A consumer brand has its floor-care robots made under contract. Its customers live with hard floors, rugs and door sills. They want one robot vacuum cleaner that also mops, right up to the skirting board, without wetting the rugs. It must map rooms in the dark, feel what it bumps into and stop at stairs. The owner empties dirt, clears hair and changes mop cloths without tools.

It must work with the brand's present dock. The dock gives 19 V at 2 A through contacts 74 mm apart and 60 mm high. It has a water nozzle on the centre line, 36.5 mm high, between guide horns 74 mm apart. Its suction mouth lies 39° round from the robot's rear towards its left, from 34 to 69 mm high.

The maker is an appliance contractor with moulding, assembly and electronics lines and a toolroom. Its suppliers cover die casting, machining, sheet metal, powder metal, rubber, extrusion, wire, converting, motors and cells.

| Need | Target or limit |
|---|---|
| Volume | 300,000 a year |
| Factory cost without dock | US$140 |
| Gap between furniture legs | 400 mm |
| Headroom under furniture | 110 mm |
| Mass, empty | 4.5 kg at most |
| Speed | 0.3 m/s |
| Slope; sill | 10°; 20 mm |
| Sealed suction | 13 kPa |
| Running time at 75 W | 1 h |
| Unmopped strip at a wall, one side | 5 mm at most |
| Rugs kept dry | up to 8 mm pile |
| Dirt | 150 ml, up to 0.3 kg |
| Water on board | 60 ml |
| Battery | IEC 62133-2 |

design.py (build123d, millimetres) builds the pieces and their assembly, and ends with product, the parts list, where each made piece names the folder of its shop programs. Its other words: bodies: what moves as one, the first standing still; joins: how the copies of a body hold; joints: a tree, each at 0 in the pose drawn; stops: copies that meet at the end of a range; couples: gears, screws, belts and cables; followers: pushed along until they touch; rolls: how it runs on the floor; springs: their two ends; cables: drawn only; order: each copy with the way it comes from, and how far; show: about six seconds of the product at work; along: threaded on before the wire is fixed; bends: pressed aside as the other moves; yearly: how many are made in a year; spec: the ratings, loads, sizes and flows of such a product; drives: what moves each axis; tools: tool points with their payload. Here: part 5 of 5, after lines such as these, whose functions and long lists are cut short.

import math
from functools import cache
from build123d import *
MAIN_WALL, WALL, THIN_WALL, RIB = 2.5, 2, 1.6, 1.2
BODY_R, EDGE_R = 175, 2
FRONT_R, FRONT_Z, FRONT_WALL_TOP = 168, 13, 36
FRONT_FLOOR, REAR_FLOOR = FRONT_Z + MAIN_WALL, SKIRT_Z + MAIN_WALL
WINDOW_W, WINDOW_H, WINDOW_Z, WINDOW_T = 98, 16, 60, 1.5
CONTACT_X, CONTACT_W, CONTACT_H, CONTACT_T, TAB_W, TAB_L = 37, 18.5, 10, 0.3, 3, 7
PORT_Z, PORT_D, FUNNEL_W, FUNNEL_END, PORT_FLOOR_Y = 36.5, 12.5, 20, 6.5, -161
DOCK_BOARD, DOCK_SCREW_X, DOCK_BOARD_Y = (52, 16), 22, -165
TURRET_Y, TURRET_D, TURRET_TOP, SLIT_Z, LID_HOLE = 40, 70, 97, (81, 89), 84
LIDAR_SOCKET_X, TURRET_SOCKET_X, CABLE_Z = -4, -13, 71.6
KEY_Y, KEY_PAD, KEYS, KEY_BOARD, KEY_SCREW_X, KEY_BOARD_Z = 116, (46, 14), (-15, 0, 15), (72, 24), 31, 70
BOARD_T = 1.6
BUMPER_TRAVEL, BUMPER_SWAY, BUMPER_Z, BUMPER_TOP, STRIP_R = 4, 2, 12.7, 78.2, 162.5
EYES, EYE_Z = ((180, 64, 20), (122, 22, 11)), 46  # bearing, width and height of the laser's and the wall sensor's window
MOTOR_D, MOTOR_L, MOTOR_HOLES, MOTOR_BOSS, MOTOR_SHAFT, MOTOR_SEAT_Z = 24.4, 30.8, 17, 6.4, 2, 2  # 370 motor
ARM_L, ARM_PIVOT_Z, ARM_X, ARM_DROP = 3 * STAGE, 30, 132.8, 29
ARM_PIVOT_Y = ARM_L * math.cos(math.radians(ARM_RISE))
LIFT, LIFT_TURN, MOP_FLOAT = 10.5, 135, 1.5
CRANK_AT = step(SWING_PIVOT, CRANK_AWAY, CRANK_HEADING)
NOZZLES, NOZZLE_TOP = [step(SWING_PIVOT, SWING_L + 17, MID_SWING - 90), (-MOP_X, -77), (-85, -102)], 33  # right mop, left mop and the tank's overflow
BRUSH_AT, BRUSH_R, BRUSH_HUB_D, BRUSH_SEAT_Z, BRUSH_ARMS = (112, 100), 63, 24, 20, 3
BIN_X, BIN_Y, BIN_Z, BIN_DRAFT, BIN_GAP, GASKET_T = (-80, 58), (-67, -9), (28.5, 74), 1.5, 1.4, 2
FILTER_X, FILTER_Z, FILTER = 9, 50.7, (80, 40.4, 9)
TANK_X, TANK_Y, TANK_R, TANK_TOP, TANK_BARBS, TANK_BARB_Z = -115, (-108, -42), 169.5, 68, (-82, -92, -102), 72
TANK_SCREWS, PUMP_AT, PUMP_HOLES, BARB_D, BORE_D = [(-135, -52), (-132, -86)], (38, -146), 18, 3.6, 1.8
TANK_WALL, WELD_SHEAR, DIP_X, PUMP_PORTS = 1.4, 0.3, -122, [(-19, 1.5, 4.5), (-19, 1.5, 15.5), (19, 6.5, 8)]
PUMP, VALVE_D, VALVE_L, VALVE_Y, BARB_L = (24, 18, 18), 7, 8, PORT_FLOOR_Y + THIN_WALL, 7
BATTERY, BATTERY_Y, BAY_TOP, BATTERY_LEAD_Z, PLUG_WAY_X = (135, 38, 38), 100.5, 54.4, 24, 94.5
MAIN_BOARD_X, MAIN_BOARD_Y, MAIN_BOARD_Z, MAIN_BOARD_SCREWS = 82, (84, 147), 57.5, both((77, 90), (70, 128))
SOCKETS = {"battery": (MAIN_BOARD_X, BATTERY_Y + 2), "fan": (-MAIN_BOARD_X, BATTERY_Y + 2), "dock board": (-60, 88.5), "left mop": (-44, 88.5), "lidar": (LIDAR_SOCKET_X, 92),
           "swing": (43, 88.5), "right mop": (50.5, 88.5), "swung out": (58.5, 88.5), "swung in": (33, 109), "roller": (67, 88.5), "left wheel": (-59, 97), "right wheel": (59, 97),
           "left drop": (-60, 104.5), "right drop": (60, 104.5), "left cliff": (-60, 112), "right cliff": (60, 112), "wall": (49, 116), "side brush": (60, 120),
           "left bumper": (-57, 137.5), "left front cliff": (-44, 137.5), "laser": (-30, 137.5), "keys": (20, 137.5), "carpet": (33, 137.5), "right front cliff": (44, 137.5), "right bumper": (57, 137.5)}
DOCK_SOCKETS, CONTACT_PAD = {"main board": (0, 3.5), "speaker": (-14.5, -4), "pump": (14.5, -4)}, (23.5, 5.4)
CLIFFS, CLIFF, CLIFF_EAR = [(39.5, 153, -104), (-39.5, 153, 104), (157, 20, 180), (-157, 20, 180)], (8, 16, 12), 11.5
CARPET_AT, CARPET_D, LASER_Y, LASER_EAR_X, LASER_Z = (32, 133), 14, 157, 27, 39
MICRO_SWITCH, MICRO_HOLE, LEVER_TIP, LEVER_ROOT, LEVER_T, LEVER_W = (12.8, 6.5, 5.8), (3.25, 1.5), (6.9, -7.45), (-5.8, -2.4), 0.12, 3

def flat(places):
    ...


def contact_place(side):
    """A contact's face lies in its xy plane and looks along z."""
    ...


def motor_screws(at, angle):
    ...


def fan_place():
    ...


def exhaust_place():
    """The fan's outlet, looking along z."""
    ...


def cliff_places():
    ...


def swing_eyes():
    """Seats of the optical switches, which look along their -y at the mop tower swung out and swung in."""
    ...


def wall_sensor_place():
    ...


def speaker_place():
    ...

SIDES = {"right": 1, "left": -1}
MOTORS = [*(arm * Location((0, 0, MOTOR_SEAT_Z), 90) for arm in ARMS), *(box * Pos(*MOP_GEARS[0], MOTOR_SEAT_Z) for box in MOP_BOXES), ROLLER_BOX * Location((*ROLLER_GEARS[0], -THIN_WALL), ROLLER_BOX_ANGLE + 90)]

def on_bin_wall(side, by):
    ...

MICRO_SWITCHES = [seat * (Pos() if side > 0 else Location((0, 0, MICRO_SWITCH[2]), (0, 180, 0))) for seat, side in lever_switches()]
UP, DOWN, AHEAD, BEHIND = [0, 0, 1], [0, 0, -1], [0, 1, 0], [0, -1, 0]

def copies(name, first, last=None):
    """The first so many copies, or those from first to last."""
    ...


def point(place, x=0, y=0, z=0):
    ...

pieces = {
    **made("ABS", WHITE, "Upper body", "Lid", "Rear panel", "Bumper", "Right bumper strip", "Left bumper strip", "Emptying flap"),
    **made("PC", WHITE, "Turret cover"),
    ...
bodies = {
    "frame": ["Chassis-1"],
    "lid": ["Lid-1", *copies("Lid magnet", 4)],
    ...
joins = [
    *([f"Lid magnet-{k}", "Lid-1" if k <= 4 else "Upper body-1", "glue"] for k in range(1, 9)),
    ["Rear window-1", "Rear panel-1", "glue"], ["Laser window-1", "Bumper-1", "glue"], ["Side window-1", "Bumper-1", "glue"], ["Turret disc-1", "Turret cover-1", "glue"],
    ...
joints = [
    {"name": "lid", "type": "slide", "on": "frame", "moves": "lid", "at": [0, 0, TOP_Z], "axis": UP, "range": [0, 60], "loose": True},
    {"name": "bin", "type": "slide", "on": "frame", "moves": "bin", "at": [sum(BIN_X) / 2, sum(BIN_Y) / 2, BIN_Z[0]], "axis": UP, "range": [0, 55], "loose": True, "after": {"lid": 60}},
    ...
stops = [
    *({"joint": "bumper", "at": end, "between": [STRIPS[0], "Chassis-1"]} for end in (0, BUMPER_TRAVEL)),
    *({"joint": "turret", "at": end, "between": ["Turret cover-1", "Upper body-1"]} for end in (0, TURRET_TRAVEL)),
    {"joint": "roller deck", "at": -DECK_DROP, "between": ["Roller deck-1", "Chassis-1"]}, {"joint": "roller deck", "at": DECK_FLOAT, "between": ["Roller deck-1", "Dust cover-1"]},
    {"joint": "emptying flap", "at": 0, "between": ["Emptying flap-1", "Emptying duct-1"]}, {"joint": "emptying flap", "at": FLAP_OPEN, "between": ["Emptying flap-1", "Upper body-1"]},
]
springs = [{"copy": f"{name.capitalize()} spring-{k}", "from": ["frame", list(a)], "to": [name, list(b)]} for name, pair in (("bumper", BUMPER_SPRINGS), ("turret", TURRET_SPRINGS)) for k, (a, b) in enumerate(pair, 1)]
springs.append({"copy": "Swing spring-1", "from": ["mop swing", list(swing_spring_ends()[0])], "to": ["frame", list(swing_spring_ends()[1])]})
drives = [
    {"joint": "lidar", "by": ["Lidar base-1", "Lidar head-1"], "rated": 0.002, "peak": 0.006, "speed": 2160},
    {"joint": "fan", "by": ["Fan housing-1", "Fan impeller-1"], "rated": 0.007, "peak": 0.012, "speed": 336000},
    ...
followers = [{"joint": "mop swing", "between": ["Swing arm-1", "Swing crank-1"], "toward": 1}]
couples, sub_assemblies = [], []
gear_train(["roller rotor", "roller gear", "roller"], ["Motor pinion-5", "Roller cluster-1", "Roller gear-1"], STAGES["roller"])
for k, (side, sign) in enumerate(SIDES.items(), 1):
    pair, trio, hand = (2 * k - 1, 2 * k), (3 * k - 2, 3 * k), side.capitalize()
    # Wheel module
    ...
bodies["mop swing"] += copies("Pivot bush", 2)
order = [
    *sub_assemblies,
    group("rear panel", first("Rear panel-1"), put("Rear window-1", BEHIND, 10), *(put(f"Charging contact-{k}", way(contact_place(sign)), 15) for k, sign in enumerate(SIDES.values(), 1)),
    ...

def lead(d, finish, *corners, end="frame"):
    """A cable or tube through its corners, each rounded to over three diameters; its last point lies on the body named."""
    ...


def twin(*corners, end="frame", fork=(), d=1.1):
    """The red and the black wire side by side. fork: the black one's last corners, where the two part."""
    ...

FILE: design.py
def harness(socket, *corners, end="frame", fork=(), rise=CABLE_Z):
    """Rises from a socket of the main board and runs on under the deck; corners without a height stay there."""
    x, y = SOCKETS[socket]
    under_deck = lambda places: [(*corner, CABLE_Z)[:3] for corner in places]
    return twin((x, y, MAIN_BOARD_Z + BOARD_T), *under_deck([(x, y, rise), *corners]), end=end, fork=under_deck(fork))


def down_to(place, z):
    x, y = flat([place])[0]
    return (x, y), (x, y, z)


def on_dock_board(x, up, reach):
    """The last corner before a socket of the dock board, and the socket."""
    return [(x, DOCK_BOARD_Y + BOARD_T + y, WINDOW_Z + up) for y in (reach, 0)]


def terminal(motor, side, x, y):
    """A corner that far from a 370 motor's terminal, and the terminal."""
    return [point(motor, k * x, side * (MOTOR_HOLES / 2 + 0.3 + k * y), -MOTOR_L - 1.8) for k in (1, 0.1 * bool(x))]


SLEEVE, TUBE, PLUG_X = "black rubber", "clear", MAIN_BOARD_X - 9
EDGE_Z, SENSOR_TOP, LOOP_Z = MAIN_BOARD_Z + BOARD_T + 3, FRONT_Z + 0.5 + CLIFF[2], KEY_BOARD_Z - 2
pump_ports = [(PUMP_AT[0] + x, PUMP_AT[1] + y, REAR_FLOOR + z) for x, y, z in PUMP_PORTS]
past_fan = lambda z: [(-29, -88, z), (-18.8, -104, z), (-12, -128, z)]
behind_roller_motor = lambda side: [point(MOTORS[4], 0, side * MOTOR_HOLES / 2, -MOTOR_L - z) for z in (14, 2.5)]
over_brush_motor = lambda k: down_to(motor_screws(BRUSH_AT, 90)[k], BRUSH_SEAT_Z + WALL + 42.5)
at_fan_socket = lambda pole: [(-x, SOCKETS["fan"][1] + pole, EDGE_Z) for x in (96, PLUG_X)]
over_eye = lambda k: [point(swing_eyes()[k], z=z) for z in (13, 6)]
switch_socket = lambda k, out=0: point(MICRO_SWITCHES[k], -MICRO_SWITCH[0] / 2 - 3 - out, 1, MICRO_SWITCH[2] / 2)
onto_switch = lambda k: down_to(switch_socket(k, -1.5), switch_socket(k)[2] + 2)
battery_fold = [(x, BATTERY_LEAD_Z + k * (EDGE_Z - BATTERY_LEAD_Z) / 3) for k, run in enumerate(((BATTERY[0] / 2 + 8, 92), (92, 76), (76, 96), (96, PLUG_X))) for x in run]  # slack to draw the pack out
from_tank = lambda y, z: [(TANK_X + BARB_L, y, TANK_BARB_Z), (-85, y, TANK_BARB_Z), (-85, y, z)]

# Rails
#   PACK  battery, 12 to 16.8 V, 12 A fuse; charger U8 fills it with 1.6 A from the dock's 19 V, 2 A, which come by the contacts, the dock board and a 3 A fuse
#   VBAT  PACK behind power switch Q1, which the first key turns on and the controller holds; 7 A running, 9 A with every drive at its limit
#   5 V   step-down converter U6 from VBAT or the dock, 3 A: lidar, line laser, pump, amplifier
#   3.3 V regulator from 5 V, 1 A: controllers, encoders, sensors, keys
# Loads, each on the cable of its socket's name; the controller reads the current of wheels, mops, swing, roller and side brush at a shunt
#   left wheel, right wheel: DRV8870 bridges U1, U2, limited to 0.66 A; Hall encoders to the controller, in the same six-way cable
#   left mop, right mop: DRV8870 bridges U3, U4, 0.66 A; forward spins, reverse lifts.  swing: DRV8870 bridge U5, 0.33 A
#   roller, side brush: MOSFETs Q3, Q4 with diodes, behind resettable fuses of 1.1 and 0.35 A.  fan: VBAT 4 A to its own driver, with speed command and tacho
#   dock board: twelve ways for charge, two beacon receivers, pump (MOSFET Q5, 0.2 A) and speaker (amplifier U12)
#   lidar, laser: serial ports of the mapping module.  cliff (4), wall, carpet, bumper (2), drop (2), swung out, swung in, keys (with the turret's switch): controller inputs
#   There is no stop button: a wheel's drop switch or its broken lead, any key or the watchdog turns all drivers off
cables = [
    *(lead(2, colour, *((x, (BATTERY_Y if z < MAIN_BOARD_Z - 10 else SOCKETS["battery"][1]) + pole, z) for x, z in battery_fold)) for pole, colour in ((3, "red rubber"), (-3, SLEEVE))),
    *twin(*(point(fan_place(), x, 0, 27.6) for x in (-16.5, -35)), (-28, -82, 72.6), (-45, -79, 72.6), (-70, -77, EDGE_Z), (-96, -77, EDGE_Z), *at_fan_socket(-4.5), fork=at_fan_socket(-1.5), d=1.5),
    *harness("dock board", (-91, 45), (-91, -73.5), (-36, -73.5), (-23, -90, 68.6), (-13, -124, 68.6), (0, -144, 68.6), *on_dock_board(*DOCK_SOCKETS["main board"], 10)),
    *harness("left mop", (-58, 86), (-87.5, 40, 68.6), (-87.5, -73, 68.6), (-54, -75, 68.6), (-54, -75, 50), (-48.5, -98, 50), (-48.5, -100, 28), *terminal(MOTORS[3], -1, 0, 12), fork=[point(MOTORS[3], 4, -20, -MOTOR_L - 1.8), *terminal(MOTORS[3], 1, 5, -8)]),
    *harness("right mop", (60, 83), (88, 45), *down_to((99.5, -7), 38), (103, -18, 38), (103, -30, 38), (104, -40, 28), *terminal(MOTORS[2], 1, 14, 2), end="mop swing", fork=terminal(MOTORS[2], -1, 15, -4)),
    *harness("swing", (56, 83), (79, 45), *down_to((79, -7), 26.9), (79, CRANK_AT[1] + 0.8, 26.9), fork=[(CRANK_AT[0] + 4, CRANK_AT[1] + 0.8, 26.9)]),
    *harness("swung out", (102.5, 45), *down_to((102.5, -7), 44.5), (102.5, -44, 44.5), (135, -52, 38), *over_eye(0)),  # dips under the swing spring
    *harness("swung in", (54.5, 88, LOOP_Z), (54.5, 10, LOOP_Z), (63.8, -8, LOOP_Z), (63.8, -8, 44.5), (63.8, -76, 44.5), (47, -88, 44.5), *over_eye(1), rise=LOOP_Z),
    *harness("roller", *down_to((82, 75), 46), (-25, 70, 46), *behind_roller_motor(1), end="roller deck", fork=behind_roller_motor(-1)),
    *harness("side brush", (80, 111), *over_brush_motor(0), fork=over_brush_motor(1)),
    # Lidar and keys have service loops of over 150, to be threaded and plugged with the upper body held up
    *harness("lidar", *((x, y, LOOP_Z - 2) for x, y in ((-32, 92), (-32, 105))), (30, 105, LOOP_Z), (30, 91), (LIDAR_SOCKET_X, 91), (LIDAR_SOCKET_X, TURRET_Y + 34.5), rise=LOOP_Z - 2),
    *harness("keys", *((x, y, LOOP_Z - 2) for x, y in ((-24, 137.5), (-24, 99), (6, 99))), *((x, y, LOOP_Z) for x, y in ((6, 142), (SOCKETS["keys"][0], 142), (SOCKETS["keys"][0], KEY_Y + KEY_BOARD[1] / 2 - 2))), rise=LOOP_Z - 2),
    *twin(switch_socket(4), switch_socket(4, TURRET_SOCKET_X - switch_socket(4)[0]), (TURRET_SOCKET_X, KEY_Y - KEY_BOARD[1] / 2 - 10, LOOP_Z), (TURRET_SOCKET_X, KEY_Y - KEY_BOARD[1] / 2 + 2, LOOP_Z)),
    *harness("laser", (-14, LASER_Y), (-14, LASER_Y, LASER_Z + 14)),
    *harness("carpet", *down_to((35, 151), 36), (*CARPET_AT, 36), (*CARPET_AT, FRONT_FLOOR + 11)),
    *harness("wall", (90, 103), *down_to(wall_sensor_place(), EYE_Z + 5)),
    *twin(point(speaker_place(), 10, 0, 17), point(speaker_place(), 16, 0, 17), (-28, -153, 54), *on_dock_board(*DOCK_SOCKETS["speaker"], 10)),
    *twin((PUMP_AT[0] - 12, -153, 36), (DOCK_SOCKETS["pump"][0], -153, 36), *on_dock_board(*DOCK_SOCKETS["pump"], 10.4)),
    # Silicone water tubes: dock to tank, tank to pump, pump to the two nozzles, and the overflow onto the left mop
    lead(4, TUBE, *from_tank(TANK_BARBS[1], PORT_Z), (-66, -88, PORT_Z), *past_fan(PORT_Z), (0, -138.5, PORT_Z), (0, VALVE_Y + VALVE_L + BARB_L, PORT_Z)),
    lead(4, TUBE, *from_tank(TANK_BARBS[0], pump_ports[0][2]), (-64, -86, pump_ports[0][2]), *past_fan(pump_ports[0][2]), (0, *pump_ports[0][1:]), pump_ports[0]),
    lead(4, TUBE, pump_ports[1], (0, *pump_ports[1][1:]), *reversed(past_fan(pump_ports[1][2])), (-45, -83, NOZZLE_TOP + 14), (*NOZZLES[1], NOZZLE_TOP + 14), (*NOZZLES[1], NOZZLE_TOP)),
    lead(4, TUBE, pump_ports[2], (62, *pump_ports[2][1:]), (80, -128, NOZZLE_TOP + 14), (*NOZZLES[0], NOZZLE_TOP + 14), (*NOZZLES[0], NOZZLE_TOP)),
    lead(4, TUBE, *from_tank(TANK_BARBS[2], NOZZLE_TOP)),
]
for k, (side, sign) in enumerate(SIDES.items()):
    socket_x, tab = sign * (ARM_X + MOTOR_SEAT_Z - MOTOR_L - 2.7), point(contact_place(sign), 0, CONTACT_H / 2, -TAB_L)
    cables += [
        *harness(f"{side} wheel", *down_to((socket_x, 74), ARM_PIVOT_Z), (socket_x, ARM_PIVOT_Y + 10.2, ARM_PIVOT_Z), end=f"{side} wheel arm"),
        *harness(f"{side} drop", (sign * 140, 62), *onto_switch(2 + k)),
        *harness(f"{side} cliff", (sign * 143, 66), *down_to(cliff_places()[2 + k], SENSOR_TOP)),
        *harness(f"{side} front cliff", *down_to(cliff_places()[k], SENSOR_TOP)),
        *harness(f"{side} bumper", (sign * 87, 131), *onto_switch(k)),
        lead(1.5, "red rubber" if sign > 0 else SLEEVE, tab, (tab[0], DOCK_BOARD_Y + 8, tab[2]), *on_dock_board(sign * CONTACT_PAD[0], CONTACT_PAD[1], 6.4)),
    ]

product = {
    "name": "Robot vacuum and mop with a swing-out mop disc",
    "yearly": 300000,
    "pieces": pieces, "bodies": bodies, "joins": joins, "joints": joints, "stops": stops, "couples": couples, "followers": followers, "springs": springs, "drives": drives, "cables": cables, "order": order,
    "bends": [["Bellows-1", "Roller deck-1"],  # its front flange is glued to the deck too, and it folds as the deck floats
              *map(list, zip(copies("Switch lever", 5), ("Bumper-1", "Bumper-1", "Right wheel arm-1", "Left wheel arm-1", "Turret cover-1")))],
    "rolls": {"along": AHEAD, "wheels": [["right wheel", "Tyre-1"], ["left wheel", "Tyre-2"], ["caster wheel", "Caster wheel-1"]]},
    "tools": [{"on": "Dust bin-1", "at": [sum(BIN_X) / 2, sum(BIN_Y) / 2, FILTER_Z], "payload_kg": 0.3}],
    "show": [
        {"move": {"swing crank": -150, "lidar": 360, "fan": 720}, "seconds": 1},
        {"move": {"roll": 160, "left mop spin": 720, "right mop spin": -720, "roller": 1440, "side brush": 720, "lidar": 1080, "fan": 2160}, "seconds": 1.8, "steady": True},
        {"move": {"roll": 300, "swing crank": 78, "left mop spin": 1440, "right mop spin": -1440, "roller": 2880, "side brush": 1440, "lidar": 1800, "fan": 3600}, "seconds": 1.8, "steady": True},
        {"move": {"swing crank": -150, "bumper": BUMPER_TRAVEL, "lidar": 2160}, "seconds": 0.8},
        {"move": {"left mop spin": 1440 - LIFT_TURN, "right mop spin": LIFT_TURN - 1440, "left mop cam": LIFT_TURN, "right mop cam": -LIFT_TURN, "bumper": 0, "roll": 260, "lidar": 2520}, "seconds": 1},
    ],
    "spec": {"size": [2 * BODY_R, 2 * BODY_R, TURRET_TOP], "grams": 3900, "volts": 14.4, "watts": 75, "run_hours": 1,
             "flows": [{"of": "water", "bar": 0.1, "in": [TANK_X + 6, TANK_BARBS[1], TANK_BARB_Z], "out": [TANK_X + 6, TANK_BARBS[0], TANK_BARB_Z], "bore": 1.5},
                       {"of": "air", "bar": 0.13, "in": point(on_bin_wall("rear", BIN_GAP + 1)), "out": point(exhaust_place(), z=20), "bore": 5}]},
}
